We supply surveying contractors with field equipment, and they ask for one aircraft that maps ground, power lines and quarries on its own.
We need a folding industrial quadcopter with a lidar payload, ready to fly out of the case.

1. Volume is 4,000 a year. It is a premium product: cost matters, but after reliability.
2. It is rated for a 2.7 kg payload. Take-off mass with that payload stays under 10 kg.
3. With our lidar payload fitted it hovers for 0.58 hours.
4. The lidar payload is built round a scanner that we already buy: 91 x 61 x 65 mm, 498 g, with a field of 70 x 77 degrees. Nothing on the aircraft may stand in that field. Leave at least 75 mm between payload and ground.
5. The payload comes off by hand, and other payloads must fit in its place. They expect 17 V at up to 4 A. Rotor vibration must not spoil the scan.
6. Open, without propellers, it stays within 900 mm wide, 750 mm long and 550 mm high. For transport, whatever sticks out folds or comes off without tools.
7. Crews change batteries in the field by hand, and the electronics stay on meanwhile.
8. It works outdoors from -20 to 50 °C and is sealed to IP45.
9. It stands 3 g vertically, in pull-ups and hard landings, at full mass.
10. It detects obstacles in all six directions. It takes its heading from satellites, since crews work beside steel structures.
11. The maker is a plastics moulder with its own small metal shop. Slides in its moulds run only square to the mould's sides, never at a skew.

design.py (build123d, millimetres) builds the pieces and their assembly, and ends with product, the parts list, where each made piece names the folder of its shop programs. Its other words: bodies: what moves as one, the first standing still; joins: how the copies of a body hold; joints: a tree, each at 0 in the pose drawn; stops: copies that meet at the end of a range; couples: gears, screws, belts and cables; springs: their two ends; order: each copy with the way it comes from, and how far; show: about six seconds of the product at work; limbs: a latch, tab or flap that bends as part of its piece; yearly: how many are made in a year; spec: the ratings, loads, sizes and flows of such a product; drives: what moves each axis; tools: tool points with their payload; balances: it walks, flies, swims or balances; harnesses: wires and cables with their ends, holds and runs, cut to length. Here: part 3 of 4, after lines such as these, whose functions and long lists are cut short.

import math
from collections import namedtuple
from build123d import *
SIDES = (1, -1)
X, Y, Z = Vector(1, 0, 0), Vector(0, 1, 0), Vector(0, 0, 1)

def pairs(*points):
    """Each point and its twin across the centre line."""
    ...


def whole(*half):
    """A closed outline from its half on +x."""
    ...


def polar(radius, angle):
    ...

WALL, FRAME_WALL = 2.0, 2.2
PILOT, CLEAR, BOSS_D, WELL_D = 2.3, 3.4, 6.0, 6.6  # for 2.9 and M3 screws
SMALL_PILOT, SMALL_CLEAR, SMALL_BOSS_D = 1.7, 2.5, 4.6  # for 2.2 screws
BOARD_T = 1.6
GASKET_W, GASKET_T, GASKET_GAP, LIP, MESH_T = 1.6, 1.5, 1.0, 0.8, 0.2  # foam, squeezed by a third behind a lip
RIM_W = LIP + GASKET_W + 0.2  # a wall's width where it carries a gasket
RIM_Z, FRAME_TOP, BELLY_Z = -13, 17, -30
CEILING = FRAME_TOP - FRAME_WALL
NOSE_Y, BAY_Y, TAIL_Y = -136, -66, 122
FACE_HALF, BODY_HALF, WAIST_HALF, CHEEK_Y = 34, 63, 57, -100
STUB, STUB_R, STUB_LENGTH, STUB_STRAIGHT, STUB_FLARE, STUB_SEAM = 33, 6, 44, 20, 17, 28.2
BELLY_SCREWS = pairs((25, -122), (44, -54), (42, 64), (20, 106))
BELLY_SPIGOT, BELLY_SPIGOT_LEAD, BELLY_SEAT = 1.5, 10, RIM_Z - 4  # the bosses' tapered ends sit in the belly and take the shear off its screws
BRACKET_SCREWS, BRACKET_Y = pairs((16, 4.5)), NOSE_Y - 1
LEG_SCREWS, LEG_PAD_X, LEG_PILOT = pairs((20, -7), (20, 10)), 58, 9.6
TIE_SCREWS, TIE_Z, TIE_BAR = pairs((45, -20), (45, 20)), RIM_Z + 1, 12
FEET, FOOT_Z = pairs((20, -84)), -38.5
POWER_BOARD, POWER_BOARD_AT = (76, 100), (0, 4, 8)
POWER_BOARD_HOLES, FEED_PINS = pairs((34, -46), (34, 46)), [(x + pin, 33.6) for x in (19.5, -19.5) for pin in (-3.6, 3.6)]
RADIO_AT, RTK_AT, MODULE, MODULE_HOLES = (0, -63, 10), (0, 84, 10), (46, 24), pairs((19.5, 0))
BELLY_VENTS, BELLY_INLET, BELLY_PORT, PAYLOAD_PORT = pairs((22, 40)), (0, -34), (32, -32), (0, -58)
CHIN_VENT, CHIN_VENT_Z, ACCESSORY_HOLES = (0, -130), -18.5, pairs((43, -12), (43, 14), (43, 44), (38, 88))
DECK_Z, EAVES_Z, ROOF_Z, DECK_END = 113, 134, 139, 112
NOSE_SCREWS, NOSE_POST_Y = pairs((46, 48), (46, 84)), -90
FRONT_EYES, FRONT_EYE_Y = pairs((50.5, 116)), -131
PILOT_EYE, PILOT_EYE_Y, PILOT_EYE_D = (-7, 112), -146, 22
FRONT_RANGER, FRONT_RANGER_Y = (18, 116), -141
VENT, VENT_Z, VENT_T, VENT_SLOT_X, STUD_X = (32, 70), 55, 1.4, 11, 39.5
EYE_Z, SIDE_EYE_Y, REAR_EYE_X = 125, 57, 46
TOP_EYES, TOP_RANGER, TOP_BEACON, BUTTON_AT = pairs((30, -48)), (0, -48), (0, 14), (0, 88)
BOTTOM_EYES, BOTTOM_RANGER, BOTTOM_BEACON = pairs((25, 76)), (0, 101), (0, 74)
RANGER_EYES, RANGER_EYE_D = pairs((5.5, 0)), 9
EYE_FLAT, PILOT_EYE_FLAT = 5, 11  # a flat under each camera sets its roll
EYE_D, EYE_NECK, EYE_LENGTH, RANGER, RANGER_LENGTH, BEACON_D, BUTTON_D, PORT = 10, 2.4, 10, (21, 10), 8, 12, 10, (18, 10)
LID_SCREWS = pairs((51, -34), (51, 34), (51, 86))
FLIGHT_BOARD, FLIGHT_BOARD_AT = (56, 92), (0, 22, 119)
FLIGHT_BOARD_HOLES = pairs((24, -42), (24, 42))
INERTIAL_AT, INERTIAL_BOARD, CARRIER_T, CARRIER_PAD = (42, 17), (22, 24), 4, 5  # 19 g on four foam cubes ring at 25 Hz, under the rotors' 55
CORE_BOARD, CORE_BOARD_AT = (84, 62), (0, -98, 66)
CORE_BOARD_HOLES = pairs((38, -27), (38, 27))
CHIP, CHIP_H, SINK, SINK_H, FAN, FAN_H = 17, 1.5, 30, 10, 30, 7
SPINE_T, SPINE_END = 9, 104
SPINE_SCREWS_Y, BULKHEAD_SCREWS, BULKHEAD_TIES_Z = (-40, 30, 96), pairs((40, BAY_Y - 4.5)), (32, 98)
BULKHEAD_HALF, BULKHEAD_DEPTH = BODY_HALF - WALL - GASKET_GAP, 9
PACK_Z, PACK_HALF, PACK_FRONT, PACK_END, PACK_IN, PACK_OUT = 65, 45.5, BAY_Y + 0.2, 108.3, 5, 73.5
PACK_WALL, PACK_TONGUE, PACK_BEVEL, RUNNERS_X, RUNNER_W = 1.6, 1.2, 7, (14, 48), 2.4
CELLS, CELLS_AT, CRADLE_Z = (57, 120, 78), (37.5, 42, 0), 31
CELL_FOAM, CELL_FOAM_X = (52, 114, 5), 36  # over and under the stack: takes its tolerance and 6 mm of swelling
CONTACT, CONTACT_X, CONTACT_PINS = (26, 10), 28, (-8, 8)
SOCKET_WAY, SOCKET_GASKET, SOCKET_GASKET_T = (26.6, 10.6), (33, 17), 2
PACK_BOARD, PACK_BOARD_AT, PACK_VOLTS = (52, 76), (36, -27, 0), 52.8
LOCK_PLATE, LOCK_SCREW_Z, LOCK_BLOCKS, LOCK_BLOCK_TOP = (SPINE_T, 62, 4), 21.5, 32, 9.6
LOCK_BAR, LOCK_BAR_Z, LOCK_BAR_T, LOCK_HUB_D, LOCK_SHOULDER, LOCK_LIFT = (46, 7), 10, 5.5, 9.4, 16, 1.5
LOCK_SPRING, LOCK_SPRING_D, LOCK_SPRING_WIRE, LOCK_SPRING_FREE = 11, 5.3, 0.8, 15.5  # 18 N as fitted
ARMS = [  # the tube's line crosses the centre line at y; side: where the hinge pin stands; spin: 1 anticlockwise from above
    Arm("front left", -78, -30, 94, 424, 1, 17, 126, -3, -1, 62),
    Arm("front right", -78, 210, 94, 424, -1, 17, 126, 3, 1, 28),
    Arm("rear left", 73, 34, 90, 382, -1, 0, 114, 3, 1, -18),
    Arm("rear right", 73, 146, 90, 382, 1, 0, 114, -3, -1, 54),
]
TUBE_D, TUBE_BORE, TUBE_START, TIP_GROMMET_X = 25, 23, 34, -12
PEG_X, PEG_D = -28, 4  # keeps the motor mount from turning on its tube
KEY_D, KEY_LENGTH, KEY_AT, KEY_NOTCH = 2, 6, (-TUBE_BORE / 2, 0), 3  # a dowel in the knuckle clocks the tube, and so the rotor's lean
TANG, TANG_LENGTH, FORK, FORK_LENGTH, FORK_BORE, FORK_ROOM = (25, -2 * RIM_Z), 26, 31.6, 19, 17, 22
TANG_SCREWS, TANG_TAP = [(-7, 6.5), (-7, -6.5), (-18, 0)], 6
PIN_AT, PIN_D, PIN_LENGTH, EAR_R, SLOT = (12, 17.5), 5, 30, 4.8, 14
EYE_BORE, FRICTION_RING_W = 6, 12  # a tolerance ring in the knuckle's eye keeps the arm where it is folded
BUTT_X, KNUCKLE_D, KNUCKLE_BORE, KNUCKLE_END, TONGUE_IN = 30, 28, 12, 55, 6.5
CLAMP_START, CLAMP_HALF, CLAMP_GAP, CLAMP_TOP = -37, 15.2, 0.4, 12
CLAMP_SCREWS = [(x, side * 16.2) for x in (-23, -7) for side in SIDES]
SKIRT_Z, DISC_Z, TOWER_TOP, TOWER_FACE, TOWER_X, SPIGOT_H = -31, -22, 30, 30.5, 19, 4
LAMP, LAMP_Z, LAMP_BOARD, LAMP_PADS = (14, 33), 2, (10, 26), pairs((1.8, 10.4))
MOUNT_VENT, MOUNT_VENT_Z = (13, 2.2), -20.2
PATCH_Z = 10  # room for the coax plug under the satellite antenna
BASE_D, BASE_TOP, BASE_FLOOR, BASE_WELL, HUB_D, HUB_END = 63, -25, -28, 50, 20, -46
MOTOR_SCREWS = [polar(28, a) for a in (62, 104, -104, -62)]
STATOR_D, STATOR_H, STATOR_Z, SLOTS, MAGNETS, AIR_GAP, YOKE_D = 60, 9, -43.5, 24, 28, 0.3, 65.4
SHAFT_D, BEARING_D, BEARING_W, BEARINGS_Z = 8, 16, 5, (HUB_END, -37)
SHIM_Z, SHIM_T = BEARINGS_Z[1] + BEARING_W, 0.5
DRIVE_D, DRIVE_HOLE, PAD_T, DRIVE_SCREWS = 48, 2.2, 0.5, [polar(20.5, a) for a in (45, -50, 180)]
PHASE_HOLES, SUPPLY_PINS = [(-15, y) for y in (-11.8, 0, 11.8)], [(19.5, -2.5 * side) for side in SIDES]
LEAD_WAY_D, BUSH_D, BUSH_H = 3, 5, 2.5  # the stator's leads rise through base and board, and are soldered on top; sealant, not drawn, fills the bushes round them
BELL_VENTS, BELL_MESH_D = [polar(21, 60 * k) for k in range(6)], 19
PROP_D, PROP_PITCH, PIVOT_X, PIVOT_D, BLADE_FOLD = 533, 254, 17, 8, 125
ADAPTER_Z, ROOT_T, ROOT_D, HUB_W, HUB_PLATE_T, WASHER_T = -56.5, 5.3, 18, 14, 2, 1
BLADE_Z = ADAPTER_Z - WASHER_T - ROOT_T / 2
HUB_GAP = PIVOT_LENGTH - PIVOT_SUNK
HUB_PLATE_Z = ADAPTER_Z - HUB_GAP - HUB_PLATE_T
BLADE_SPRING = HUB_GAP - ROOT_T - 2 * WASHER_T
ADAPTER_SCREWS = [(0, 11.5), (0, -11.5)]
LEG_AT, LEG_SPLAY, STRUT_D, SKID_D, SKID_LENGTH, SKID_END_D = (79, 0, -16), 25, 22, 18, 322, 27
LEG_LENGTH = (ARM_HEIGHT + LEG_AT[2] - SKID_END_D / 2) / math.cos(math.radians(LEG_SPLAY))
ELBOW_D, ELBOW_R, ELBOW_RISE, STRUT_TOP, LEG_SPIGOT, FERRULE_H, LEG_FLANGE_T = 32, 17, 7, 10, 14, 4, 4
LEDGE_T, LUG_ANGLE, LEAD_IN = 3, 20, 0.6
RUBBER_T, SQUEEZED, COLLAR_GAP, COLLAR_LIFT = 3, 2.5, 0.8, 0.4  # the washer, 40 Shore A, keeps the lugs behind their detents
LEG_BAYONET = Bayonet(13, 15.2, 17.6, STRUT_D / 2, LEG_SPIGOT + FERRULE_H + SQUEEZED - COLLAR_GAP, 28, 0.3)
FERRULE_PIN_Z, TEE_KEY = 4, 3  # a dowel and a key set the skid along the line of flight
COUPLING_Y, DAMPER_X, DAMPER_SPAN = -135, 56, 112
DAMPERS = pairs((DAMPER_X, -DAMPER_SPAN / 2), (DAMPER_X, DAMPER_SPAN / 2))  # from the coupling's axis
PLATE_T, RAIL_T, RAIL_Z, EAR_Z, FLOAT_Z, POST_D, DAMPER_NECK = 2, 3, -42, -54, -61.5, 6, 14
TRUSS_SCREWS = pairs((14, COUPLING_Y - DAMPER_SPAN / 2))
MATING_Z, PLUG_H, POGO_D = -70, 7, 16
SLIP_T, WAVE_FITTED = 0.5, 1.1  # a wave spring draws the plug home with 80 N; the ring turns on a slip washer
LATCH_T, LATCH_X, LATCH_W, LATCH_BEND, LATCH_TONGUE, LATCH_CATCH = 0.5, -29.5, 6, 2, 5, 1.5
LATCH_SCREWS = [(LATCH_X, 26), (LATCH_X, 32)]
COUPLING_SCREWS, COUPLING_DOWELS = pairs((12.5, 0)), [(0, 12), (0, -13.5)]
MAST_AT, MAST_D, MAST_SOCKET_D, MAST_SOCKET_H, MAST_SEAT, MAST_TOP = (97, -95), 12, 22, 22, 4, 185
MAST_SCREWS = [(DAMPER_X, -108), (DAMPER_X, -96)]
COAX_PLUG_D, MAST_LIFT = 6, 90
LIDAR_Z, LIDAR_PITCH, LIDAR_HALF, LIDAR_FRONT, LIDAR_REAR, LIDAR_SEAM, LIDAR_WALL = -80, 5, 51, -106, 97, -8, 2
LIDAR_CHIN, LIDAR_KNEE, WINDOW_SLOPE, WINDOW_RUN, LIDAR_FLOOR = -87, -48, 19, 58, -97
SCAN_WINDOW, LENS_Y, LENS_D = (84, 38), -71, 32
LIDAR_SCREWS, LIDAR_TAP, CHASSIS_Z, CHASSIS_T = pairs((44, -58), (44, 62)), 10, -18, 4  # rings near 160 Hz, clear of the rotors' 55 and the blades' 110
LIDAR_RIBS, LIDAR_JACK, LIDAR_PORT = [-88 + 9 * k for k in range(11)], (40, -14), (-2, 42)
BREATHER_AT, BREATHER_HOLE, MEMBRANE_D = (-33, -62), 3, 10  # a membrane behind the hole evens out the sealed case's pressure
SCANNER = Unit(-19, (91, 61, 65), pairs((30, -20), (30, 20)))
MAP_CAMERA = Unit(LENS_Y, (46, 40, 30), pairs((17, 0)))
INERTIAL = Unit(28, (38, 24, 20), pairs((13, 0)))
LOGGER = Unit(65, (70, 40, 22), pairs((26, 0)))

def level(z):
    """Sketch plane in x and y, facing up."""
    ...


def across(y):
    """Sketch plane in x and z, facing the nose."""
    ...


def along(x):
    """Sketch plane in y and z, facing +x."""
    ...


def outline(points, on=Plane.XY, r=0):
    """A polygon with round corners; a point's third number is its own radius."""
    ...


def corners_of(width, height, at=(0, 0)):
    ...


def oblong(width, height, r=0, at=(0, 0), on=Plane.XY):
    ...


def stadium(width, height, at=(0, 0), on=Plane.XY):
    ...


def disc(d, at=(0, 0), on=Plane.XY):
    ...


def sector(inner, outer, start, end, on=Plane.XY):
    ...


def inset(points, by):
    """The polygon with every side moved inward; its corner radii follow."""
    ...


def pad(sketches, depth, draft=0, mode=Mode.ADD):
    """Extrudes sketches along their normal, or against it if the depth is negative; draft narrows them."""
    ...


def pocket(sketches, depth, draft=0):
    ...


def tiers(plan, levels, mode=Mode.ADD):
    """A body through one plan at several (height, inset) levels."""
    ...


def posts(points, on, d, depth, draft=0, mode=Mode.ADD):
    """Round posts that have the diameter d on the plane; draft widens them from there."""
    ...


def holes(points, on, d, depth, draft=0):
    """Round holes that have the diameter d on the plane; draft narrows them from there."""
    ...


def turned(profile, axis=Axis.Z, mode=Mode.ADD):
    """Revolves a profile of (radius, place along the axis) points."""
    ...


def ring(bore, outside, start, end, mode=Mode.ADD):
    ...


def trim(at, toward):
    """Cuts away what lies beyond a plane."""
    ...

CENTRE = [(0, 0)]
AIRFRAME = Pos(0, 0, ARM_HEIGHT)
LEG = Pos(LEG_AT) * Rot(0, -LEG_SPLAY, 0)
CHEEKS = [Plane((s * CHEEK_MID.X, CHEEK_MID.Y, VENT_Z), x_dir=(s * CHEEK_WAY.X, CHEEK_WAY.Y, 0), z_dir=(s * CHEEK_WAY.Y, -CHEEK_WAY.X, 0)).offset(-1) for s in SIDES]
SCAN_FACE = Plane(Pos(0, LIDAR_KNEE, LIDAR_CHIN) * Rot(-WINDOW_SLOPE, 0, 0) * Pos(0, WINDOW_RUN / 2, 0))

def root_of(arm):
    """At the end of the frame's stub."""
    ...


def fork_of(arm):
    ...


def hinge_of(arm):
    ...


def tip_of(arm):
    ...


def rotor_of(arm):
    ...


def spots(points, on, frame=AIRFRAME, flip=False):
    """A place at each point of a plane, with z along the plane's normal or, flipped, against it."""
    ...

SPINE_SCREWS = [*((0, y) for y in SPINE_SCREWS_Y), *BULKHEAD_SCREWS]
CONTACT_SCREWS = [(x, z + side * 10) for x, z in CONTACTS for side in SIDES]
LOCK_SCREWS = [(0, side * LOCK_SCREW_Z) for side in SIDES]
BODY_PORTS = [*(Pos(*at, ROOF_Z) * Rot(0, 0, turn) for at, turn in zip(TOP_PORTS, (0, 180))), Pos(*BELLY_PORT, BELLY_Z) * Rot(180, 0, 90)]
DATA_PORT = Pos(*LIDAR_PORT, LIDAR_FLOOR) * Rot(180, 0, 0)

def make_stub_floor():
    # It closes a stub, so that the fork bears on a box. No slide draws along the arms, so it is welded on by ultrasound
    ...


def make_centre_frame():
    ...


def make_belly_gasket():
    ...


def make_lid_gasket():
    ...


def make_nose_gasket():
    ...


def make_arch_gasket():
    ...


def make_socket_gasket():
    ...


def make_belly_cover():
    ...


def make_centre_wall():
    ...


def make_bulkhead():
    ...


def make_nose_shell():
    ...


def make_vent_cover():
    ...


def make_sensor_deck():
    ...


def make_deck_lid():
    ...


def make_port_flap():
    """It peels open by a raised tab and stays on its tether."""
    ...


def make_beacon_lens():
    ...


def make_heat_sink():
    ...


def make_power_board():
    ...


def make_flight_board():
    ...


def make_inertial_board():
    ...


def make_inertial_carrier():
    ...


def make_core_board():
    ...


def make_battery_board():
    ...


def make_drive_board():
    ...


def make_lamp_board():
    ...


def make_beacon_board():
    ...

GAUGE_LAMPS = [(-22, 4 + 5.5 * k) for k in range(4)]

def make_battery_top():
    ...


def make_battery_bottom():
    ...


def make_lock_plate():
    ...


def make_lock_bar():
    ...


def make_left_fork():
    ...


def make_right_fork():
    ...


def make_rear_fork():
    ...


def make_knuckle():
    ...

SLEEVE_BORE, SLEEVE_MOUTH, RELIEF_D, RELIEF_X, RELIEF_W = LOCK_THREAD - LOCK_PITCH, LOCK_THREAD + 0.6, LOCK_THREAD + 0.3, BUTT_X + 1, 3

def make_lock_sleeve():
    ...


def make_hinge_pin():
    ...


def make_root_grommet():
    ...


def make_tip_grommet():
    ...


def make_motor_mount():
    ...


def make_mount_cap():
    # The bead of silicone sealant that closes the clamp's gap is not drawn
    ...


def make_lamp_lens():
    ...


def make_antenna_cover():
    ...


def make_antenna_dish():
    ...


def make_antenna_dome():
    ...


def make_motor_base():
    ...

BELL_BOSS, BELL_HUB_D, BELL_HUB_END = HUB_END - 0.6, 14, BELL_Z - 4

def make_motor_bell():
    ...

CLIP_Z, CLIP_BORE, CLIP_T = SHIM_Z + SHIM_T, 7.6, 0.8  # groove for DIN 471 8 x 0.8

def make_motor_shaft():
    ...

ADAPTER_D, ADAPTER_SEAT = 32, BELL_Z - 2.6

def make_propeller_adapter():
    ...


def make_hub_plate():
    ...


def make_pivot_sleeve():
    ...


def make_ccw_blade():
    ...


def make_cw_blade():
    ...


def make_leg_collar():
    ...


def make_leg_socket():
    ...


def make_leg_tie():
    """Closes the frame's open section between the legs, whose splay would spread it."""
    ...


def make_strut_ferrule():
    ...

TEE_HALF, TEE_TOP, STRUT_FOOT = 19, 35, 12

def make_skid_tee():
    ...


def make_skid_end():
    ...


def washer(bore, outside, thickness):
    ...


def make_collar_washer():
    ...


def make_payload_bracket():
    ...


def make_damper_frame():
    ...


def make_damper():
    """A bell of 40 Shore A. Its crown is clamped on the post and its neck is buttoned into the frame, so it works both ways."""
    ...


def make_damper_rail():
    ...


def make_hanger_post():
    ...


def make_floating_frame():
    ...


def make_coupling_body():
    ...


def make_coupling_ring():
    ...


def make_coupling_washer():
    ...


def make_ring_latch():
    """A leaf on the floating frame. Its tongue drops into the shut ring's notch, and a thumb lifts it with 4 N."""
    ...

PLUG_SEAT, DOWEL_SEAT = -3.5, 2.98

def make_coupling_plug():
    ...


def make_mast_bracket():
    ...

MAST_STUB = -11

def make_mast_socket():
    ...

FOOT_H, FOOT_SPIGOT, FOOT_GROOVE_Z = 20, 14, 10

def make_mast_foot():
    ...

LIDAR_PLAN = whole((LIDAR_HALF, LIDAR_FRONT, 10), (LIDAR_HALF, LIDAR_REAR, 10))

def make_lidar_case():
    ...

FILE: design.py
def make_breather_membrane():
    with BuildPart() as membrane:
        posts(CENTRE, Plane.XY, MEMBRANE_D, MESH_T)
    return membrane.part


PLUG_PAD = Plane(Rot(LIDAR_PITCH, 0, 0) * Pos(0, 0, MATING_Z - PLUG_H - LIDAR_Z))


def lidar_lid_casting():
    with BuildPart() as lid:
        tiers(LIDAR_PLAN, [(LIDAR_SEAM + GASKET_GAP, 0), (-2, 0.2), (-0.6, 0.8), (0, 2.2)])
        pad(oblong(80, 50, 10, (0, -66), level(-1)), 6, 25)
        pad(disc(39, on=PLUG_PAD), -5.5, -10)
        with BuildPart(mode=Mode.SUBTRACT):
            tiers(LIDAR_PLAN, [(LIDAR_SEAM - 1, LIDAR_WALL), (-2.6, LIDAR_WALL + 0.3), (-LIDAR_WALL, 2.8)])
            pad(oblong(77, 47, 8.5, (0, -66), level(-2)), 5.4, 25)
        posts(LIDAR_SCREWS, level(CHASSIS_Z + CHASSIS_T), 6, -CHASSIS_Z - CHASSIS_T - 1, 1.5)
        holes([LIDAR_JACK], Plane.XY, 6.5, -2)
        holes(CENTRE, level(-2), 12, 8, -3)
    return lid.part


def make_lidar_lid():
    with BuildPart() as lid:
        add(lidar_lid_casting())
        holes(LIDAR_SCREWS, Plane.XY, CLEAR, CHASSIS_Z)
        holes(COUPLING_SCREWS, PLUG_PAD, 3, -7)
    return lid.part


def make_lidar_gasket():
    with BuildPart() as gasket:
        pad(outline(inset(LIDAR_PLAN, 0.2)), GASKET_T)
        pocket(outline(inset(LIDAR_PLAN, LIDAR_WALL)), GASKET_T)
    return gasket.part


UNITS = (SCANNER, MAP_CAMERA, INERTIAL, LOGGER)
UNIT_SCREWS = [(x, unit.y + y) for unit in UNITS for x, y in unit.screws]


def make_lidar_chassis():
    with BuildPart() as chassis:
        pad(outline(whole((24, -80), (48.4, -64), (48.4, 10), (26, 14), (26, 42), (48.4, 50), (48.4, 72)), r=3), CHASSIS_T)
        pocket(oblong(44, 46, 8, (0, SCANNER.y)), CHASSIS_T)
        holes(UNIT_SCREWS + LIDAR_SCREWS, Plane.XY, CLEAR, CHASSIS_T)
    return chassis.part


def make_thermal_pad():
    with BuildPart() as sheet:
        posts(CENTRE, Plane.XY, DRIVE_D, PAD_T)
        pocket(outline([(-8.5, -9.8, 8.5), (11.2, -9.8, 1.5), (11.2, 9.8, 1.5), (-8.5, 9.8, 8.5)]), PAD_T)
        holes(DRIVE_SCREWS, Plane.XY, 2.5, PAD_T)
        holes(PHASE_HOLES + SUPPLY_PINS, Plane.XY, 3.2, PAD_T)
    return sheet.part


# ---------------------------------------------------------------- bought parts

def hexagon(flats, on):
    return outline([polar(flats / math.sqrt(3), 60 * k) for k in range(6)], on)


def make_cap_screw(d, length):
    head, key = {2: (3.8, 1.5), 3: (5.5, 2.5), 4: (7, 3)}[d]
    with BuildPart() as screw:
        turned([(0, -length), (d / 2, -length), (d / 2, 0), (head / 2, 0), (head / 2, d, 0.3), (0, d)])
        pocket(hexagon(key, level(d)), -d / 2)
    return screw.part


def make_button_screw(length):
    with BuildPart() as screw:
        turned([(0, -length), (1.5, -length), (1.5, 0), (2.85, 0), (2.85, 0.3), (2, 1.65, 1.5), (0, 1.65)])
        pocket(hexagon(2, level(1.65)), -1.1)
    return screw.part


def make_tapping_screw(d, length):
    head, height = 1.9 * d, 0.83 * d
    with BuildPart() as screw:
        turned([(0, -length), (0.1 * d, -length), (d / 2, 0.8 * d - length), (d / 2, 0), (head / 2, 0), (head / 2, height, 0.4 * d), (0, height)])
        for size in ((d, d / 5), (d / 5, d)):
            pocket(oblong(*size, on=level(height)), -height / 2)
    return screw.part


def make_shoulder_screw(d, shoulder, thread, length, head):
    with BuildPart() as screw:
        turned([(0, -shoulder - length), (thread / 2, -shoulder - length), (thread / 2, -shoulder), (d / 2, -shoulder), (d / 2, 0), (head / 2, 0), (head / 2, 2.4, 0.6), (0, 2.4)])
        pocket(hexagon(2.5, level(2.4)), -1.8)
    return screw.part


def make_mast_nut():
    with BuildPart() as nut:
        pad(hexagon(18, Plane.XY), 6)
        holes(CENTRE, Plane.XY, 12, 6)
    return nut.part


def make_dowel(d, length):
    with BuildPart() as dowel:
        posts(CENTRE, Plane.XY, d, length)
    return dowel.part

def make_circlip():
    with BuildPart() as clip:
        ring(CLIP_BORE, 10.6, 0, CLIP_T)
        pad(oblong(3, 6, 1, (5.5, 0)), CLIP_T)  # lugs
        pocket(oblong(8, 0.8, 0, (4, 0)), CLIP_T)
        holes([(5.6, 1.7 * side) for side in SIDES], Plane.XY, 1.2, CLIP_T)
    return clip.part


def make_o_ring(bore, cord=1.5):
    with BuildPart() as seal:
        Torus((bore + cord) / 2, cord / 2)
    return seal.part


def make_tube(d, length):
    return washer(d - 2, d, length)


def make_arm_tube(arm):
    """Its origin is its outer end; the hole takes the motor mount's peg, and a notch for each hand takes the knuckle's dowel."""
    length = arm.reach - arm.seam - TUBE_START
    with BuildPart() as tube:
        posts(CENTRE, along(0), TUBE_D, -length)
        holes(CENTRE, along(0), TUBE_BORE, -length)
        holes([(PEG_X, 0)], Plane.XY, PEG_D, -TUBE_D)
        for twin in (other for other in ARMS if other.reach == arm.reach):
            pocket(oblong(2 * KEY_NOTCH, KEY_D + 0.05, 0, (TUBE_START, 0), Plane(tip_of(twin).inverse() * hinge_of(twin) * across(0).location)), TUBE_D)
    return tube.part


def make_strut():
    """Its origin is the leg's; the notch takes the tee's keys and the hole the ferrule's dowel."""
    foot = STRUT_FOOT - LEG_LENGTH
    with BuildPart() as tube:
        ring(STRUT_D - 2, STRUT_D, foot, STRUT_TOP)
        pocket(oblong(TEE_KEY, 2 * STRUT_D, on=level(foot)), TEE_KEY)
        holes([(0, FERRULE_PIN_Z - LEG_SPIGOT - FERRULE_H)], across(0), KEY_D, STRUT_D)
    return tube.part


def make_stator():
    with BuildPart() as stator:
        ring(HUB_D, 41, 0, STATOR_H)
        turns = [360 / SLOTS * k for k in range(SLOTS)]
        pad([oblong(4.6, STATOR_H + 4, 1.5, (0, STATOR_H / 2), Plane(Rot(0, 0, a) * along(20.2).location)) for a in turns], 8.3)  # coils
        pad([sector(28.3, STATOR_D / 2, a - 6, a + 6) for a in turns], STATOR_H)
    return stator.part


def make_magnet_ring():
    with BuildPart() as rotor:
        ring(YOKE_D - 2, YOKE_D, 0, STATOR_H + 1)
        pad([sector(STATOR_D / 2 + AIR_GAP, YOKE_D / 2 - 0.9, a - 5, a + 5) for a in (360 / MAGNETS * k for k in range(MAGNETS))], STATOR_H + 1)
    return rotor.part


def make_vision_camera():
    r = EYE_D / 2
    with BuildPart() as camera:
        turned([(0, -0.3), (2.4, -0.8), (r - 1, 0), (r, 0), (r, -EYE_NECK), (r + 0.75, -EYE_NECK), (r + 0.75, -EYE_LENGTH), (0, -EYE_LENGTH)])
        trim((0, -EYE_FLAT - 0.07, 0), -Y)
    return camera.part


def make_pilot_camera():
    r = PILOT_EYE_D / 2
    with BuildPart() as camera:
        turned([(0, 1.6), (r - 2, 1, 6), (r, 0), (r, -WALL), (r + 1, -WALL), (r + 1, -20), (0, -20)])
        trim((0, -PILOT_EYE_FLAT - 0.07, 0), -Y)
    return camera.part


def make_infrared_ranger():
    with BuildPart() as ranger:
        posts(RANGER_EYES, Plane.XY, RANGER_EYE_D, -EYE_NECK)
        pad(stadium(RANGER[0] + 1.2, RANGER[1] + 1.2, on=level(-EYE_NECK)), EYE_NECK - RANGER_LENGTH)
    return ranger.part


def make_power_button():
    r = BUTTON_D / 2
    with BuildPart() as button:
        turned([(0, 0.8), (r - 1, 0.8, 0.5), (r - 1, 0), (r, 0), (r, -WALL), (r + 1.5, -WALL), (r + 1.5, -7), (0, -7)])
    return button.part


def make_radio_module():
    with BuildPart() as module:
        pad(oblong(*MODULE, 2), BOARD_T)
        pad(oblong(20, MODULE[1] - 4, 1), BOARD_T + 3)  # screening can
        holes(MODULE_HOLES, Plane.XY, SMALL_CLEAR, BOARD_T)
    return module.part


def make_block(width, length, height, r=0):
    with BuildPart() as block:
        pad(oblong(width, length, r), height)
    return block.part


def make_fan():
    with BuildPart() as fan:
        pad(oblong(FAN, FAN, 2.5), FAN_H)
        pocket([sector(7, FAN / 2 - 1, 360 / 7 * k, 360 / 7 * k + 40) for k in range(7)], FAN_H)
    return fan.part


def make_cell_stack():
    width, length, height = CELLS
    with BuildPart() as stack:
        Box(width - 1, length - 1, height - 1)
        pad([oblong(width, height / 12, 1.5, (0, (k - 5.5) * height / 12), across(length / 2)) for k in range(12)], length)
    return stack.part


def make_battery_plug():
    """Its face is at z = 0; the case's wall lies ahead of its flange."""
    with BuildPart() as plug:
        pad(oblong(*CONTACT, 1), -12)
        pad(oblong(CONTACT[0] + 5, CONTACT[1] + 5, 1, on=level(-PACK_WALL - 0.15)), -1.5)
        pocket([oblong(1.2, 6, 0, (x, 0)) for x in CONTACT_PINS], -8)
    return plug.part


def make_battery_socket():
    with BuildPart() as socket:
        pad(oblong(*CONTACT, 2), 10)
        pad(oblong(8, 27, 3, on=level(7)), BOARD_T)
        pad([oblong(1, 5.6, 0, (x, 0)) for x in CONTACT_PINS], -7)
        holes([(0, side * 10) for side in SIDES], level(7), SMALL_CLEAR, BOARD_T)
    return socket.part


def make_patch_antenna():
    with BuildPart() as antenna:
        posts(CENTRE, Plane.XY, 42, 1.2)
        posts(CENTRE, Plane.XY, 30, 26)
    return antenna.part


def make_mast_antenna():
    with BuildPart() as antenna:
        turned([(0, 0), (MAST_D / 2 + 0.05, 0), (MAST_D / 2 + 0.05, -8), (7.5, -8), (7.5, 0), (14.5, 0, 1), (13.6, 12), (13.2, 12.5), (13.5, 13), (13.3, 27), (12.9, 27.5), (13.2, 28), (12, 67, 3), (0, 67)])
    return antenna.part


def make_coax_jack():
    with BuildPart() as jack:
        posts(CENTRE, Plane.XY, 6.4, -5)
        pad(oblong(10, 10, 1), 11)
        posts([(0, 6.5)], along(0), 9, 22)
        posts([(0, 6.5)], along(11), 12.5, 11)
    return jack.part


SOCKET_BACK = 9


def make_payload_socket():
    """The wall lies between its flange and its own nut; z points into the aircraft."""
    with BuildPart() as socket:
        turned([(0, -2), (6, -2), (6, 0), (4, 0), (4, SOCKET_BACK), (0, SOCKET_BACK)])
    return socket.part


def make_socket_nut():
    with BuildPart() as nut:
        pad(hexagon(11, Plane.XY), 3)
        holes(CENTRE, Plane.XY, 8, 3)
    return nut.part


PORT_DEPTH, POTTING_H = 9, 10


def make_port_socket():
    """Its rim is bonded to the wall's inside, round the flap's bead."""
    with BuildPart() as socket:
        pad(oblong(PORT[0] + 5, PORT[1] + 5, 4.5), -PORT_DEPTH)
        pocket(oblong(PORT[0] + 1.4, PORT[1] + 1.4, 3.7), -1.3)
        pocket((stadium(8.4, 2.6) - oblong(6.7, 0.7)).face(), -7.5)  # USB Type-C
    return socket.part


def make_payload_contact():
    """Its face is at z = 0; its lead is potted into its back."""
    with BuildPart() as contact:
        turned([(0, 0), (POGO_D / 2 - 0.05, 0), (POGO_D / 2 - 0.05, 5), (5, 5), (5, POTTING_H - 2), (3, POTTING_H), (0, POTTING_H)])
    return contact.part


def make_lock_spring():
    """Six working turns between closed ends."""
    wire, radius = LOCK_SPRING_WIRE, LOCK_SPRING_D / 2
    close = wire + 0.05
    pitch = (LOCK_SPRING - wire - 2 * close) / 6
    turns = [k / 12 for k in range(8 * 12 + 1)]
    path = Edge.make_spline([Vector(*polar(radius, 360 * t), wire / 2 + close * t + (pitch - close) * min(max(t - 1, 0), 6)) for t in turns])
    with BuildPart() as spring:
        sweep(disc(wire, on=Plane(path @ 0, z_dir=path % 0)), path, is_frenet=True)
    return spring.part


def make_friction_ring():
    """A split sleeve whose waves are drawn as one band, into the pin that they press."""
    with BuildPart() as sleeve:
        ring(PIN_D - 0.1, EYE_BORE, -FRICTION_RING_W / 2, FRICTION_RING_W / 2)
        pocket(oblong(EYE_BORE, 0.6, 0, (-EYE_BORE / 2, 0), level(-FRICTION_RING_W)), 2 * FRICTION_RING_W)
    return sleeve.part


def make_lidar_unit(unit, lens=0):
    """A boxed unit that hangs under the chassis."""
    with BuildPart() as box:
        pad(oblong(*unit.size[:2], 4), -unit.size[2])
        if lens:
            posts(CENTRE, Plane.XY, LENS_D + 4, -lens)
        holes(unit.screws, Plane.XY, 3, -6)
    return box.part


# ---------------------------------------------------------------- where the copies stand

FRONT, REAR = ARMS[:2], ARMS[2:]
ROOTS = [AIRFRAME * root_of(arm) for arm in ARMS]
HINGES, TIPS, ROTORS = ([place(arm) for arm in ARMS] for place in (hinge_of, tip_of, rotor_of))
PIVOTS = [rotor * Rot(0, 0, turn) * Pos(PIVOT_X, 0, 0) for rotor in ROTORS for turn in (0, 180)]
PIN_ENDS = [hinge * Pos(*PIN_AT) * Rot(turn, 0, 0) * Pos(0, 0, PIN_LENGTH / 2) for hinge in HINGES for turn in (0, 180)]
LAMPS = [tip * along(TOWER_FACE - 2.4).location * Pos(0, LAMP_Z) for tip in TIPS]
TOWERS = [tip * Pos(TOWER_X, 0, TOWER_TOP) for tip in TIPS]
LEGS = [AIRFRAME * Rot(0, 0, turn) * LEG for turn in (0, 180)]
TEES = [leg * Pos(0, 0, -LEG_LENGTH) * Rot(0, 0, 90) for leg in LEGS]
SKID_ENDS = [tee * Rot(0, 90 * side, 0) * Pos(0, 0, SKID_LENGTH / 2) for tee in TEES for side in SIDES]
PACKS = [AIRFRAME * Pos(0, 0, PACK_Z) * Rot(0, turn, 0) for turn in (0, 180)]
PACK_BOARDS = [pack * across(PACK_BOARD_AT[1]).location * Pos(PACK_BOARD_AT[0], 0) for pack in PACKS]
PACK_PLUGS = [pack * across(PACK_FRONT).location * Pos(CONTACT_X, 0) for pack in PACKS]
PACK_SOCKETS = [pack * across(BAY_Y).location * Pos(CONTACT_X, 0) for pack in PACKS]  # each is turned with its pack: plus is inboard on both sides
TAPES = [spots([(BAY_Y - BULKHEAD_DEPTH / 2, PACK_Z)], along(side * (BULKHEAD_HALF - 0.05)), flip=side < 0)[0] for side in SIDES]
LOCK, = spots([(0, PACK_Z)], across(SPINE_END), flip=True)
POWER, RADIO, RTK = (AIRFRAME * Pos(at) * Rot(180, 0, 0) for at in (POWER_BOARD_AT, RADIO_AT, RTK_AT))
FLIGHT = AIRFRAME * Pos(FLIGHT_BOARD_AT)
CARRIER = AIRFRAME * Pos(*INERTIAL_AT, DECK_Z + WALL + CARRIER_PAD)
CORE, = spots([CORE_BOARD_AT[::2]], across(CORE_BOARD_AT[1]))
MOUNT = AIRFRAME * Pos(0, COUPLING_Y, 0)
LIDAR = MOUNT * Pos(0, 0, LIDAR_Z) * Rot(-LIDAR_PITCH, 0, 0)
MAST = AIRFRAME * Pos(*MAST_AT, RAIL_Z)
MAST_TUBE_Z = MAST_SEAT + FOOT_H
BEACONS = spots([TOP_BEACON], level(ROOF_Z)) + spots([BOTTOM_BEACON], level(BELLY_Z), flip=True)
BEACON_BOARDS = [beacon * Pos(0, 0, -6) for beacon in BEACONS]
PORTS = [*(AIRFRAME * port for port in BODY_PORTS), LIDAR * DATA_PORT]
FERRULE_PINS = [leg * across(KEY_LENGTH + 0.2 - LEG_BAYONET.spigot).location * Pos(0, FERRULE_PIN_Z - LEG_SPIGOT - FERRULE_H) for leg in LEGS]
VENT_MESHES = [*(AIRFRAME * cheek.location * Pos(VENT_SLOT_X, 0, -MESH_T) for cheek in CHEEKS), AIRFRAME * Pos(*CHIN_VENT, CHIN_VENT_Z) * Rot(0, 0, 90)]
LOCK_SPRING_Z = LOCK_PLATE[2] + LOCK_SHOULDER - LOCK_SPRING

PROUD, SUNK = EYE_NECK - WALL, RIM_W + 0.15 - EYE_NECK
VIEWS = [  # the wall of each of the six directions: its piece, its plane, whether that faces inward, its two cameras and its ranger
    ("Nose shell-1", across(FRONT_EYE_Y + 0.6), False, FRONT_EYES, None),
    ("Sensor deck-1", along(BODY_HALF - SUNK), False, pairs((SIDE_EYE_Y, EYE_Z)), (0, EYE_Z)),
    ("Sensor deck-1", along(SUNK - BODY_HALF), True, pairs((SIDE_EYE_Y, EYE_Z)), (0, EYE_Z)),
    ("Sensor deck-1", across(DECK_END - SUNK), True, pairs((REAR_EYE_X, EYE_Z)), (0, EYE_Z)),
    ("Deck lid-1", level(ROOF_Z + PROUD), False, TOP_EYES, TOP_RANGER),
    ("Belly cover-1", level(BELLY_Z - PROUD), True, BOTTOM_EYES, BOTTOM_RANGER),
]
EYES = [place * Rot(0, 0, 180 * flip) for _, wall, flip, eyes, _ in VIEWS for place in spots(eyes, wall, flip=flip)]
RANGERS = [spots([at], wall, flip=flip)[0] if at else spots([FRONT_RANGER], across(FRONT_RANGER_Y))[0] * Rot(0, 0, 90) for _, wall, flip, _, at in VIEWS]
PILOT_CAMERA, = spots([PILOT_EYE], across(PILOT_EYE_Y))

SCREWS = {
    "Belly screw": spots(BELLY_SCREWS, level(BELLY_SEAT), flip=True),
    "Wall screw": spots(SPINE_SCREWS, level(CEILING), flip=True),
    "Deck screw": spots(SPINE_SCREWS, level(DECK_Z + WALL)),
    "Bulkhead screw": spots([(0, z) for z in BULKHEAD_TIES_Z], across(BAY_Y - FRAME_WALL)),
    "Nose screw": spots(NOSE_SCREWS, across(NOSE_POST_Y + FRAME_WALL), flip=True),
    "Bracket screw": spots(BRACKET_SCREWS, across(BRACKET_Y - 3)),
    "Leg screw": [place for side in SIDES for place in spots(LEG_SCREWS, along(side * (LEG_PAD_X + LEG_FLANGE_T)), flip=side < 0)],
    "Tie screw": spots(TIE_SCREWS, level(TIE_Z - PLATE_T), flip=True),
    "Damper frame screw": spots(TRUSS_SCREWS + FEET, level(FOOT_Z - PLATE_T), flip=True),
    "Clamp screw": [place for tip in TIPS for place in spots(CLAMP_SCREWS, level(CLAMP_TOP), tip)],
    "Lid screw": spots(LID_SCREWS, level(EAVES_Z + BOARD_T)),
    "Board screw": [place for frame, at in ((POWER, POWER_BOARD_HOLES), (RADIO, MODULE_HOLES), (RTK, MODULE_HOLES), (CORE, CORE_BOARD_HOLES), (FLIGHT, FLIGHT_BOARD_HOLES))
                    for place in spots(at, level(BOARD_T), frame)],
    "Socket screw": spots(CONTACT_SCREWS, across(BAY_Y - 7 - BOARD_T)),
    "Lock plate screw": spots(LOCK_SCREWS, level(BOARD_T), LOCK),
    "Fork top screw": [place for root in ROOTS for place in spots(TANG_SCREWS[:2], level(STUB / 2), root)],
    "Fork bottom screw": [place for root in ROOTS for place in spots(TANG_SCREWS, level(-STUB / 2), root, flip=True)],
    "Pin screw": [end * Pos(0, 0, 0.5) for end in PIN_ENDS],
    "Motor screw": [place for tip in TIPS for place in spots(MOTOR_SCREWS, level(BASE_TOP + 2), tip)],
    "Drive screw": [place for tip in TIPS for place in spots(DRIVE_SCREWS, level(BASE_FLOOR + PAD_T + BOARD_T), tip)],
    "Adapter screw": [place for rotor in ROTORS for place in spots(ADAPTER_SCREWS, level(ADAPTER_SEAT), rotor, flip=True)],
    "Blade screw": [pivot * Pos(0, 0, HUB_PLATE_Z) * Rot(180, 0, 0) for pivot in PIVOTS],
    "Post screw": spots(DAMPERS, level(RAIL_Z + RAIL_T), MOUNT) + spots(DAMPERS, level(FLOAT_Z - RAIL_T), MOUNT, flip=True),
    "Mast bracket screw": spots(MAST_SCREWS, level(RAIL_Z + RAIL_T)),
    "Coupling screw": spots(COUPLING_SCREWS, level(FLOAT_Z), MOUNT),
    "Latch screw": spots(LATCH_SCREWS, level(FLOAT_Z + LATCH_T), MOUNT),
    "Plug screw": spots(COUPLING_SCREWS, level(MATING_Z + PLUG_SEAT), MOUNT),
    "Unit screw": spots(UNIT_SCREWS, level(CHASSIS_Z + CHASSIS_T), LIDAR),
    "Lidar screw": spots(LIDAR_SCREWS, Plane.XY, LIDAR),
}


if __name__ == "__main__":
    def at_each(places, part, offset=Location()):
        return [place * offset * part for place in places]

    def up(z):
        return Pos(0, 0, z)

    tapping, small_tapping = make_tapping_screw(2.9, 9.5), make_tapping_screw(2.2, 6.5)
    button_6, button_8 = make_button_screw(6), make_button_screw(8)
    module, coax_contact = make_radio_module(), make_dowel(COAX_PLUG_D - 0.04, MAST_SEAT - MAST_STUB)
    assembly = Compound(children=[
        AIRFRAME * make_centre_frame(),  # Centre frame-1
        *at_each(ROOTS, make_stub_floor()),  # Stub floor
        AIRFRAME * make_belly_cover(),  # Belly cover-1
        AIRFRAME * up(RIM_Z - GASKET_GAP) * make_belly_gasket(),  # Belly gasket-1
        *at_each(spots(BELLY_VENTS, level(BELLY_Z + WALL + 5)), make_block(22, 15, MESH_T, 4)),  # Outlet mesh
        AIRFRAME * Pos(*BELLY_INLET, BELLY_Z + WALL) * make_block(35, 22, MESH_T, 4),  # Inlet mesh-1
        AIRFRAME * make_centre_wall(),  # Centre wall-1
        AIRFRAME * make_bulkhead(),  # Bulkhead-1
        *at_each(PACK_SOCKETS, make_socket_gasket(), up(GASKET_GAP - SOCKET_GASKET_T)),  # Socket gasket
        *at_each(TAPES, make_block(BULKHEAD_DEPTH, DECK_Z - FRAME_TOP, GASKET_T)),  # Foam tape
        AIRFRAME * up(FRAME_TOP + GASKET_GAP - GASKET_T) * make_nose_gasket(),  # Nose gasket-1
        AIRFRAME * across(BAY_Y - GASKET_GAP + GASKET_T).location * make_arch_gasket(),  # Arch gasket-1
        AIRFRAME * make_nose_shell(),  # Nose shell-1
        *at_each([AIRFRAME * cheek.location for cheek in CHEEKS], make_vent_cover()),  # Vent cover
        *at_each(VENT_MESHES, make_block(5, 49, MESH_T, 2.4)),  # Vent mesh
        AIRFRAME * up(EAVES_Z - GASKET_GAP) * make_lid_gasket(),  # Lid gasket-1
        AIRFRAME * make_sensor_deck(),  # Sensor deck-1
        AIRFRAME * make_deck_lid(),  # Deck lid-1
        *at_each(PORTS, make_port_flap()),  # Port flap
        *at_each(PORTS, make_port_socket(), up(-WALL)),  # Port socket
        *at_each(BEACONS, make_beacon_lens()),  # Beacon lens
        *at_each(EYES, make_vision_camera()),  # Vision camera
        *at_each(RANGERS, make_infrared_ranger()),  # Infrared ranger
        PILOT_CAMERA * make_pilot_camera(),  # Pilot camera-1
        AIRFRAME * Pos(*BUTTON_AT, ROOF_Z) * make_power_button(),  # Power button-1
        AIRFRAME * Pos(*PAYLOAD_PORT, BELLY_Z) * make_payload_socket(),  # Payload socket-1
        AIRFRAME * Pos(*PAYLOAD_PORT, BELLY_Z + WALL) * make_socket_nut(),  # Payload socket nut-1
        POWER * make_power_board(),  # Power board-1
        FLIGHT * make_flight_board(),  # Flight board-1
        *at_each(spots(corners_of(*(size - CARRIER_PAD - 1 for size in INERTIAL_BOARD)), level(-CARRIER_PAD), CARRIER), make_block(*[CARRIER_PAD] * 3)),  # Carrier pad
        CARRIER * make_inertial_carrier(),  # Inertial carrier-1
        CARRIER * up(CARRIER_T) * make_inertial_board(),  # Inertial board-1
        CORE * make_core_board(),  # Core board-1
        CORE * up(BOARD_T) * make_block(CHIP, CHIP, CHIP_H),  # Vision processor-1
        CORE * up(BOARD_T + CHIP_H) * make_heat_sink(),  # Heat sink-1
        CORE * up(BOARD_T + CHIP_H + SINK_H) * make_fan(),  # Fan-1
        RADIO * module,  # Radio module-1
        RTK * module,  # RTK receiver-1
        *at_each(PACK_SOCKETS, make_battery_socket()),  # Battery socket
        *at_each(PACKS, make_battery_top()),  # Battery top
        *at_each(PACKS, make_battery_bottom()),  # Battery bottom
        *at_each(PACKS, make_cell_stack(), Pos(CELLS_AT)),  # Cell stack
        *at_each([pack * Pos(CELL_FOAM_X, CELLS_AT[1], z) for pack in PACKS for z in (-CELLS[2] / 2 - CELL_FOAM[2], CELLS[2] / 2)], make_block(*CELL_FOAM, 3)),  # Cell foam
        *at_each(PACK_BOARDS, make_battery_board()),  # Battery board
        *at_each(PACK_PLUGS, make_battery_plug()),  # Battery plug
        *at_each([at for pack in PACKS for at in spots(GAUGE_LAMPS, along(PACK_OUT - 0.3), pack, flip=True)], make_dowel(1.9, 13)),  # Light pipe
        LOCK * make_lock_plate(),  # Lock plate-1
        LOCK * up(LOCK_SPRING_Z) * make_lock_spring(),  # Lock spring-1
        LOCK * make_lock_bar(),  # Lock bar-1
        LOCK * up(LOCK_PLATE[2] + LOCK_SHOULDER) * make_shoulder_screw(4, LOCK_SHOULDER, 3, 4, 7),  # Lock screw-1
        fork_of(ARMS[0]) * make_left_fork(),  # Left fork-1
        fork_of(ARMS[1]) * make_right_fork(),  # Right fork-1
        *at_each(map(fork_of, REAR), make_rear_fork()),  # Rear fork
        *at_each(ROOTS, make_root_grommet(), along(-TANG_LENGTH).location),  # Root grommet
        *at_each(HINGES, make_knuckle()),  # Knuckle
        *at_each(HINGES, make_dowel(KEY_D, KEY_LENGTH), along(BUTT_X + 0.5).location * Pos(*KEY_AT)),  # Tube dowel
        *at_each(HINGES, make_friction_ring(), Pos(*PIN_AT)),  # Friction ring
        *at_each(HINGES, make_hinge_pin(), Pos(*PIN_AT)),  # Hinge pin
        *at_each(PIN_ENDS, washer(3.2, 7, 0.5)),  # Pin washer
        *at_each(ROOTS, make_lock_sleeve()),  # Lock sleeve
        *at_each(ROOTS, make_o_ring(27.5), along(RELIEF_X + RELIEF_W / 2).location),  # Sleeve O-ring
        *at_each(TIPS[:2], make_arm_tube(FRONT[0])),  # Front arm tube
        *at_each(TIPS[2:], make_arm_tube(REAR[0])),  # Rear arm tube
        *at_each(TIPS, make_tip_grommet(), along(TIP_GROMMET_X).location),  # Tip grommet
        *at_each(TIPS, make_motor_mount()),  # Motor mount
        *at_each(TIPS, make_block(MOUNT_VENT[0] + 2, MOUNT_VENT[1] + 2, MESH_T, 1), along(TOWER_FACE - 2.35 - MESH_T).location * Pos(0, MOUNT_VENT_Z)),  # Mount mesh
        *at_each(TIPS, make_mount_cap()),  # Mount cap
        *at_each(LAMPS, make_lamp_lens()),  # Lamp lens
        *at_each(LAMPS, make_lamp_board()),  # Lamp board
        *at_each(BEACON_BOARDS, make_beacon_board()),  # Beacon board
        *at_each(TOWERS[:2], make_antenna_cover()),  # Antenna cover
        *at_each(TOWERS[:2], make_block(2.9, 13.9, 56, 1)),  # Link antenna
        *at_each(TOWERS[2:], make_antenna_dish()),  # Antenna dish
        *at_each(TOWERS[2:], make_antenna_dome(), up(2)),  # Antenna dome
        *at_each(TOWERS[2:], make_patch_antenna(), up(PATCH_Z)),  # Satellite antenna
        *at_each(TIPS, make_motor_base()),  # Motor base
        *at_each([way for tip in TIPS for way in spots(PHASE_HOLES, level(BASE_FLOOR - BUSH_H), tip)], washer(LEAD_WAY_D, BUSH_D - 0.05, BUSH_H)),  # Lead bush
        *at_each(TIPS, make_thermal_pad(), up(BASE_FLOOR)),  # Thermal pad
        *at_each(TIPS, make_drive_board(), up(BASE_FLOOR + PAD_T)),  # Drive board
        *at_each(TIPS, make_stator(), up(STATOR_Z)),  # Motor stator
        *at_each([tip * up(z) for tip in TIPS for z in BEARINGS_Z], washer(11, BEARING_D, BEARING_W)),  # Bearing outer ring
        *at_each([tip * up(z) for tip in TIPS for z in BEARINGS_Z], washer(SHAFT_D, 10.6, BEARING_W)),  # Bearing inner ring
        *at_each(ROTORS, make_motor_bell()),  # Motor bell
        *at_each([rotor * Pos(*at, BELL_BOSS) for rotor in ROTORS for at in BELL_VENTS], make_dowel(BELL_MESH_D, MESH_T)),  # Bell mesh
        *at_each(ROTORS, make_magnet_ring(), up(STATOR_Z - 0.5)),  # Motor rotor
        *at_each(ROTORS, make_motor_shaft()),  # Motor shaft
        *at_each(ROTORS, washer(SHAFT_D + 0.05, 10.5, SHIM_T), up(SHIM_Z)),  # Preload shim
        *at_each(ROTORS, make_circlip(), up(CLIP_Z)),  # Shaft clip
        *at_each(ROTORS, make_propeller_adapter()),  # Propeller adapter
        *at_each(ROTORS, make_hub_plate(), up(HUB_PLATE_Z)),  # Hub plate
        *at_each([p for k, p in enumerate(PIVOTS) if ARMS[k // 2].spin > 0], make_ccw_blade(), up(BLADE_Z)),  # CCW propeller blade
        *at_each([p for k, p in enumerate(PIVOTS) if ARMS[k // 2].spin < 0], make_cw_blade(), up(BLADE_Z)),  # CW propeller blade
        *at_each(PIVOTS, make_pivot_sleeve(), up(ADAPTER_Z - HUB_GAP)),  # Pivot sleeve
        *at_each([p * up(z - WASHER_T) for p in PIVOTS for z in (ADAPTER_Z, BLADE_Z - ROOT_T / 2)], washer(8.2, HUB_W, WASHER_T)),  # Friction washer
        *at_each(PIVOTS, washer(8.2, 13, BLADE_SPRING), up(ADAPTER_Z - HUB_GAP)),  # Blade wave washer
        AIRFRAME * up(TIE_Z - PLATE_T) * make_leg_tie(),  # Leg tie-1
        *at_each(LEGS, make_leg_socket()),  # Leg socket
        *at_each(LEGS, make_strut()),  # Strut
        *at_each(FERRULE_PINS, make_dowel(KEY_D, KEY_LENGTH)),  # Ferrule dowel
        *at_each(LEGS, make_strut_ferrule(), up(-LEG_SPIGOT - FERRULE_H)),  # Strut ferrule

        *at_each(LEGS, make_collar_washer(), up(-LEG_SPIGOT - FERRULE_H - RUBBER_T)),  # Collar washer
        *at_each(LEGS, make_leg_collar(), up(-COLLAR_GAP)),  # Leg collar
        *at_each(TEES, make_skid_tee()),  # Skid tee
        *at_each(TEES, make_tube(SKID_D, SKID_LENGTH), along(-SKID_LENGTH / 2).location),  # Skid
        *at_each(SKID_ENDS, make_skid_end()),  # Skid end
        AIRFRAME * make_payload_bracket(),  # Payload bracket-1
        MOUNT * make_damper_frame(),  # Damper frame-1
        *at_each(spots(DAMPERS, level(EAR_Z), MOUNT), make_damper()),  # Damper
        *at_each(spots(DAMPERS, level(FLOAT_Z), MOUNT), make_hanger_post()),  # Hanger post
        *at_each(spots(pairs((DAMPER_X, 0)), level(RAIL_Z), MOUNT), make_damper_rail()),  # Damper rail
        MOUNT * up(FLOAT_Z - RAIL_T) * make_floating_frame(),  # Floating frame-1
        MOUNT * up(MATING_Z) * make_coupling_body(),  # Coupling body-1
        MOUNT * up(MATING_Z + 2) * washer(34.4, 39.4, WAVE_FITTED),  # Coupling wave spring-1
        MOUNT * up(MATING_Z + 2 + WAVE_FITTED) * make_coupling_washer(),  # Coupling washer-1
        MOUNT * up(FLOAT_Z) * make_ring_latch(),  # Ring latch-1
        MOUNT * up(MATING_Z - 2 * LEDGE_T) * Rot(180, 0, 0) * make_coupling_ring(),  # Coupling ring-1
        MOUNT * up(MATING_Z) * make_coupling_plug(),  # Coupling plug-1
        *at_each(spots(COUPLING_DOWELS, level(MATING_Z - 6), MOUNT), make_dowel(3, 10)),  # Coupling dowel
        *at_each([MOUNT * up(MATING_Z) * Rot(turn, 0, 0) for turn in (0, 180)], make_payload_contact()),  # Payload contact
        AIRFRAME * up(RAIL_Z) * make_mast_bracket(),  # Mast bracket-1
        MAST * make_mast_socket(),  # Mast socket-1
        MAST * up(-RAIL_T - 6) * make_mast_nut(),  # Mast nut-1
        *at_each([MAST * up(z) for z in (MAST_STUB, MAST_SEAT)], coax_contact),  # Coax contact
        MAST * up(MAST_SEAT) * make_mast_foot(),  # Mast foot-1
        MAST * up(MAST_SEAT + FOOT_GROOVE_Z) * make_o_ring(9.5),  # Mast O-ring-1
        MAST * up(MAST_TUBE_Z) * make_tube(MAST_D, MAST_TOP - MAST_TUBE_Z),  # Mast tube-1
        MAST * up(MAST_TOP) * make_mast_antenna(),  # Mast antenna-1
        LIDAR * make_lidar_case(),  # Lidar case-1
        LIDAR * up(LIDAR_SEAM) * make_lidar_gasket(),  # Lidar gasket-1
        LIDAR * make_lidar_lid(),  # Lidar lid-1
        LIDAR * up(CHASSIS_Z) * make_lidar_chassis(),  # Lidar chassis-1
        LIDAR * Pos(0, SCANNER.y, CHASSIS_Z) * make_lidar_unit(SCANNER),  # Laser scanner-1
        LIDAR * Pos(0, MAP_CAMERA.y, CHASSIS_Z) * make_lidar_unit(MAP_CAMERA, 64),  # Mapping camera-1
        LIDAR * Pos(0, INERTIAL.y, CHASSIS_Z) * make_lidar_unit(INERTIAL),  # Inertial unit-1
        LIDAR * Pos(0, LOGGER.y, CHASSIS_Z) * make_lidar_unit(LOGGER),  # Logger-1
        LIDAR * SCAN_FACE.location * up(LIDAR_WALL) * make_block(SCAN_WINDOW[0] + 6, SCAN_WINDOW[1] + 6, 2, 10),  # Scanner window-1
        LIDAR * Pos(0, LENS_Y, LIDAR_CHIN + LIDAR_WALL) * make_dowel(LENS_D + 6, 2),  # Camera window-1
        LIDAR * Pos(*BREATHER_AT, LIDAR_CHIN + LIDAR_WALL) * make_breather_membrane(),  # Breather membrane-1
        LIDAR * Pos(*LIDAR_JACK) * make_coax_jack(),  # Antenna jack-1
        *at_each(SCREWS["Belly screw"], tapping),  # Belly screw
        *at_each(SCREWS["Wall screw"], tapping),  # Wall screw
        *at_each(SCREWS["Deck screw"], tapping),  # Deck screw
        *at_each(SCREWS["Bulkhead screw"], tapping),  # Bulkhead screw
        *at_each(SCREWS["Nose screw"], tapping),  # Nose screw
        *at_each(SCREWS["Bracket screw"], tapping),  # Bracket screw
        *at_each(SCREWS["Leg screw"], make_tapping_screw(2.9, 13)),  # Leg screw
        *at_each(SCREWS["Tie screw"], tapping),  # Tie screw
        *at_each(SCREWS["Damper frame screw"], tapping),  # Damper frame screw
        *at_each(SCREWS["Clamp screw"], make_tapping_screw(2.9, 19)),  # Clamp screw
        *at_each(SCREWS["Lid screw"], small_tapping),  # Lid screw
        *at_each(SCREWS["Board screw"], small_tapping),  # Board screw
        *at_each(SCREWS["Socket screw"], small_tapping),  # Socket screw
        *at_each(SCREWS["Lock plate screw"], small_tapping),  # Lock plate screw
        *at_each(SCREWS["Fork top screw"], button_8),  # Fork top screw
        *at_each(SCREWS["Fork bottom screw"], button_8),  # Fork bottom screw
        *at_each(SCREWS["Motor screw"], button_8),  # Motor screw
        *at_each(SCREWS["Post screw"], button_8),  # Post screw
        *at_each(SCREWS["Plug screw"], button_8),  # Plug screw
        *at_each(SCREWS["Pin screw"], button_6),  # Pin screw
        *at_each(SCREWS["Mast bracket screw"], button_6),  # Mast bracket screw
        *at_each(SCREWS["Coupling screw"], button_8),  # Coupling screw
        *at_each(SCREWS["Unit screw"], button_8),  # Unit screw
        *at_each(SCREWS["Drive screw"], make_cap_screw(2, 5)),  # Drive screw
        *at_each(SCREWS["Adapter screw"], make_cap_screw(3, 6)),  # Adapter screw
        *at_each(SCREWS["Lidar screw"], make_cap_screw(3, 25)),  # Lidar screw
        *at_each(SCREWS["Blade screw"], make_cap_screw(4, 16)),  # Blade screw
        *at_each(SCREWS["Latch screw"], make_cap_screw(2, 4)),  # Latch screw
    ])


# ---------------------------------------------------------------- the product

def point(place, x=0, y=0, z=0):
    return [round(v, 3) for v in (place * Pos(x, y, z)).position]


def heading(place, x=0, y=0, z=0):
    return [round(v, 6) for v in (place * Pos(x, y, z)).position - place.position]


def copies(name, count, first=1):
    return [f"{name}-{k}" for k in range(first, first + count)]


def made(material, finish, *names):
    return {name: {"folder": name.lower().replace(" propeller", "").replace(" ", "_"), "material": material, "finish": finish} for name in names}


def bought(what, material, finish, grams, **more):
    return {"bought": what, "material": material, "finish": finish, "grams": grams, **more}


def standard(what, *names):
    return {name: {"bought": what, "finish": "black zinc flake"} for name in names}


def thread(male, d, pitch, start, end):
    return {"male": male, "d": d, "pitch": pitch, "from": list(start), "to": list(end)}


def lidar_unit(what, unit, grams):
    return bought(what, "aluminium", "dark grey paint", grams, threads=[thread(False, 3, 0.5, (*at, 0), (*at, -6)) for at in unit.screws])


def carbon(size, grams):
    return bought(f"roll-wrapped carbon fibre tube {size}", "carbon fibre", "#67656b plastic", grams)


GREY, DARK, BLACK, WHITE = "#929096 plastic", "#737177 plastic", "#2b2a2e plastic", "#e9eaec paint"
BLACK_METAL, GREY_METAL = "black anodised", "#838187 paint"
LOCKED, SEALED = " with thread lock patch", " with a seal under the head"
FORKS = ["Left fork-1", "Right fork-1", *copies("Rear fork", 2)]
TUBES = copies("Front arm tube", 2) + copies("Rear arm tube", 2)
BLADES = [f"{'CCW' if arm.spin > 0 else 'CW'} propeller blade-{2 * (k // 2) + n}" for k, arm in enumerate(ARMS) for n in (1, 2)]

pieces = {
    **made("PA6-GF30", GREY, "Centre frame", "Stub floor", "Belly cover", "Centre wall", "Bulkhead", "Leg socket"),
    **made("PA6-GF30", DARK, "Motor mount", "Mount cap", "Leg collar", "Strut ferrule", "Skid tee"),
    **made("PA6-GF30", BLACK, "Lock sleeve", "Lock bar", "Payload bracket", "Coupling ring"),
    **made("PA6-GF30", BLACK, "CCW propeller blade", "CW propeller blade"),
    **made("PC-ABS", GREY, "Nose shell", "Vent cover", "Sensor deck", "Deck lid"),
    **made("PC-ABS V0", GREY, "Battery top", "Battery bottom"),
    **made("ASA", GREY, "Antenna cover", "Antenna dish", "Antenna dome"),
    **made("PC", "clear", "Lamp lens", "Beacon lens"),
    **made("silicone", "dark grey rubber", "Port flap", "Root grommet", "Tip grommet", "Thermal pad"),
    **made("silicone", "white plastic", "Damper"),
    **made("rubber EPDM", "dark grey rubber", "Skid end", "Collar washer"),
    **made("foam", "dark grey rubber", "Belly gasket", "Lid gasket", "Nose gasket", "Arch gasket", "Socket gasket"),  # closed-cell silicone, self-adhesive
    **made("foam", "white plastic", "Lidar gasket"),
    **made("aluminium A356", GREY_METAL, "Left fork", "Right fork", "Rear fork"),
    **made("aluminium A380", GREY_METAL, "Knuckle"),
    **made("aluminium A380", "black paint", "Propeller adapter"),
    **made("aluminium A380", WHITE, "Lidar case", "Lidar lid"),
    **made("aluminium 6061-T6", BLACK_METAL, "Motor base", "Lock plate", "Coupling body", "Coupling plug", "Mast socket", "Mast foot"),
    **made("aluminium 6061-T6", BLACK_METAL, "Motor bell"),
    **made("aluminium 6061-T6", BLACK_METAL, "Floating frame", "Damper rail", "Mast bracket"),
    **made("aluminium 6061-T6", "aluminium", "Hanger post"),
    **made("aluminium 6063-T6", "aluminium", "Heat sink"),
    **made("aluminium 5052-H32", BLACK_METAL, "Damper frame", "Hub plate"),
    **made("aluminium 5052-H32", "aluminium", "Lidar chassis", "Leg tie"),
    **made("stainless steel 303", "stainless steel", "Hinge pin", "Pivot sleeve"),
    **made("stainless steel 304", "stainless steel", "Inertial carrier", "Coupling washer"),
    **made("stainless spring steel 301", "stainless steel", "Ring latch"),
    **made("stainless steel 420", "stainless steel", "Motor shaft"),
    **made("FR4", "green plastic", "Power board", "Flight board", "Core board", "Battery board", "Drive board", "Inertial board"),
    **made("FR4", "white plastic", "Lamp board", "Beacon board"),
    "Front arm tube": carbon("25 x 23 x 296, cut, notched and drilled", 35),
    "Rear arm tube": carbon("25 x 23 x 258, cut, notched and drilled", 30),
    "Strut": carbon("22 x 20 x 268, cut, notched and drilled", 27),
    "Skid": carbon("18 x 16 x 322", 27),
    "Mast tube": carbon("12 x 10 x 164", 9),
    "Motor stator": bought("frameless brushless outrunner motor 6009, 24N28P, 130 rpm/V, 48 V 700 W, sensorless, with sealed windings", "electrical steel", "copper", 135),
    "Motor rotor": bought("frameless brushless outrunner motor 6009, 24N28P, 130 rpm/V, 48 V 700 W, sensorless, with sealed windings", "steel", "nickel", 32),
    "Bell mesh": bought("woven steel mesh disc 19 x 0.2, 0.5 mm openings", "stainless steel", "stainless steel", 0.1),
    "Bearing outer ring": {"bought": "BEARING 688 2RS"},
    "Bearing inner ring": {"bought": "BEARING 688 2RS"},
    "Preload shim": bought("wave spring shim 8 x 10.5 x 0.15, 0.9 free and 0.5 fitted", "stainless steel", "stainless steel", 0.1),
    "Shaft clip": bought("circlip DIN 471 8 x 0.8", "stainless spring steel 301", "stainless steel", 0.2, flexible=True),
    "Cell stack": bought("lithium polymer battery cell stack 12S, 45.6 V 5.935 Ah 274 Wh, with 30 W self-limiting heater film and thermistor", "lithium cells", "aluminium", 1190),
    "Battery plug": bought("blind-mate blade receptacle, 2 x 40 A and 3 signal contacts, 60 V", "PBT", "black plastic", 7),
    "Battery socket": bought("blind-mate blade header, 2 x 40 A and 3 signal contacts, 60 V", "PBT", "black plastic", 7),
    "Vision camera": bought("global shutter camera module 10 mm, 5 V 0.3 W, with lead", "glass", "black plastic", 2),
    "Infrared ranger": bought("infrared time-of-flight sensor module 8 m, 5 V 0.3 W, with lead", "PC", "#5a1230 plastic", 3),
    "Pilot camera": bought("FPV camera module 22 mm, 145 degrees, 5 V 1 W, with lead", "glass", "#9a9aa0 plastic", 12),
    "Power button": bought("sealed push button switch 10 mm, with leads", "PBT", "black plastic", 2),
    "Vision processor": bought("vision processor with 1 GB of LPDDR4 in its package, BGA-256 17 x 17, 5 W", "epoxy", "black plastic", 1),
    "Fan": bought("fan 30 x 30 x 7, 5 V 0.6 W", "PBT", "black plastic", 6),
    "Radio module": bought("2.4 and 5.8 GHz video and control link module, 5 V 4 W", "FR4", "tin", 12),
    "RTK receiver": bought("dual-antenna RTK GNSS receiver module, 5 V 1 W", "FR4", "tin", 10),
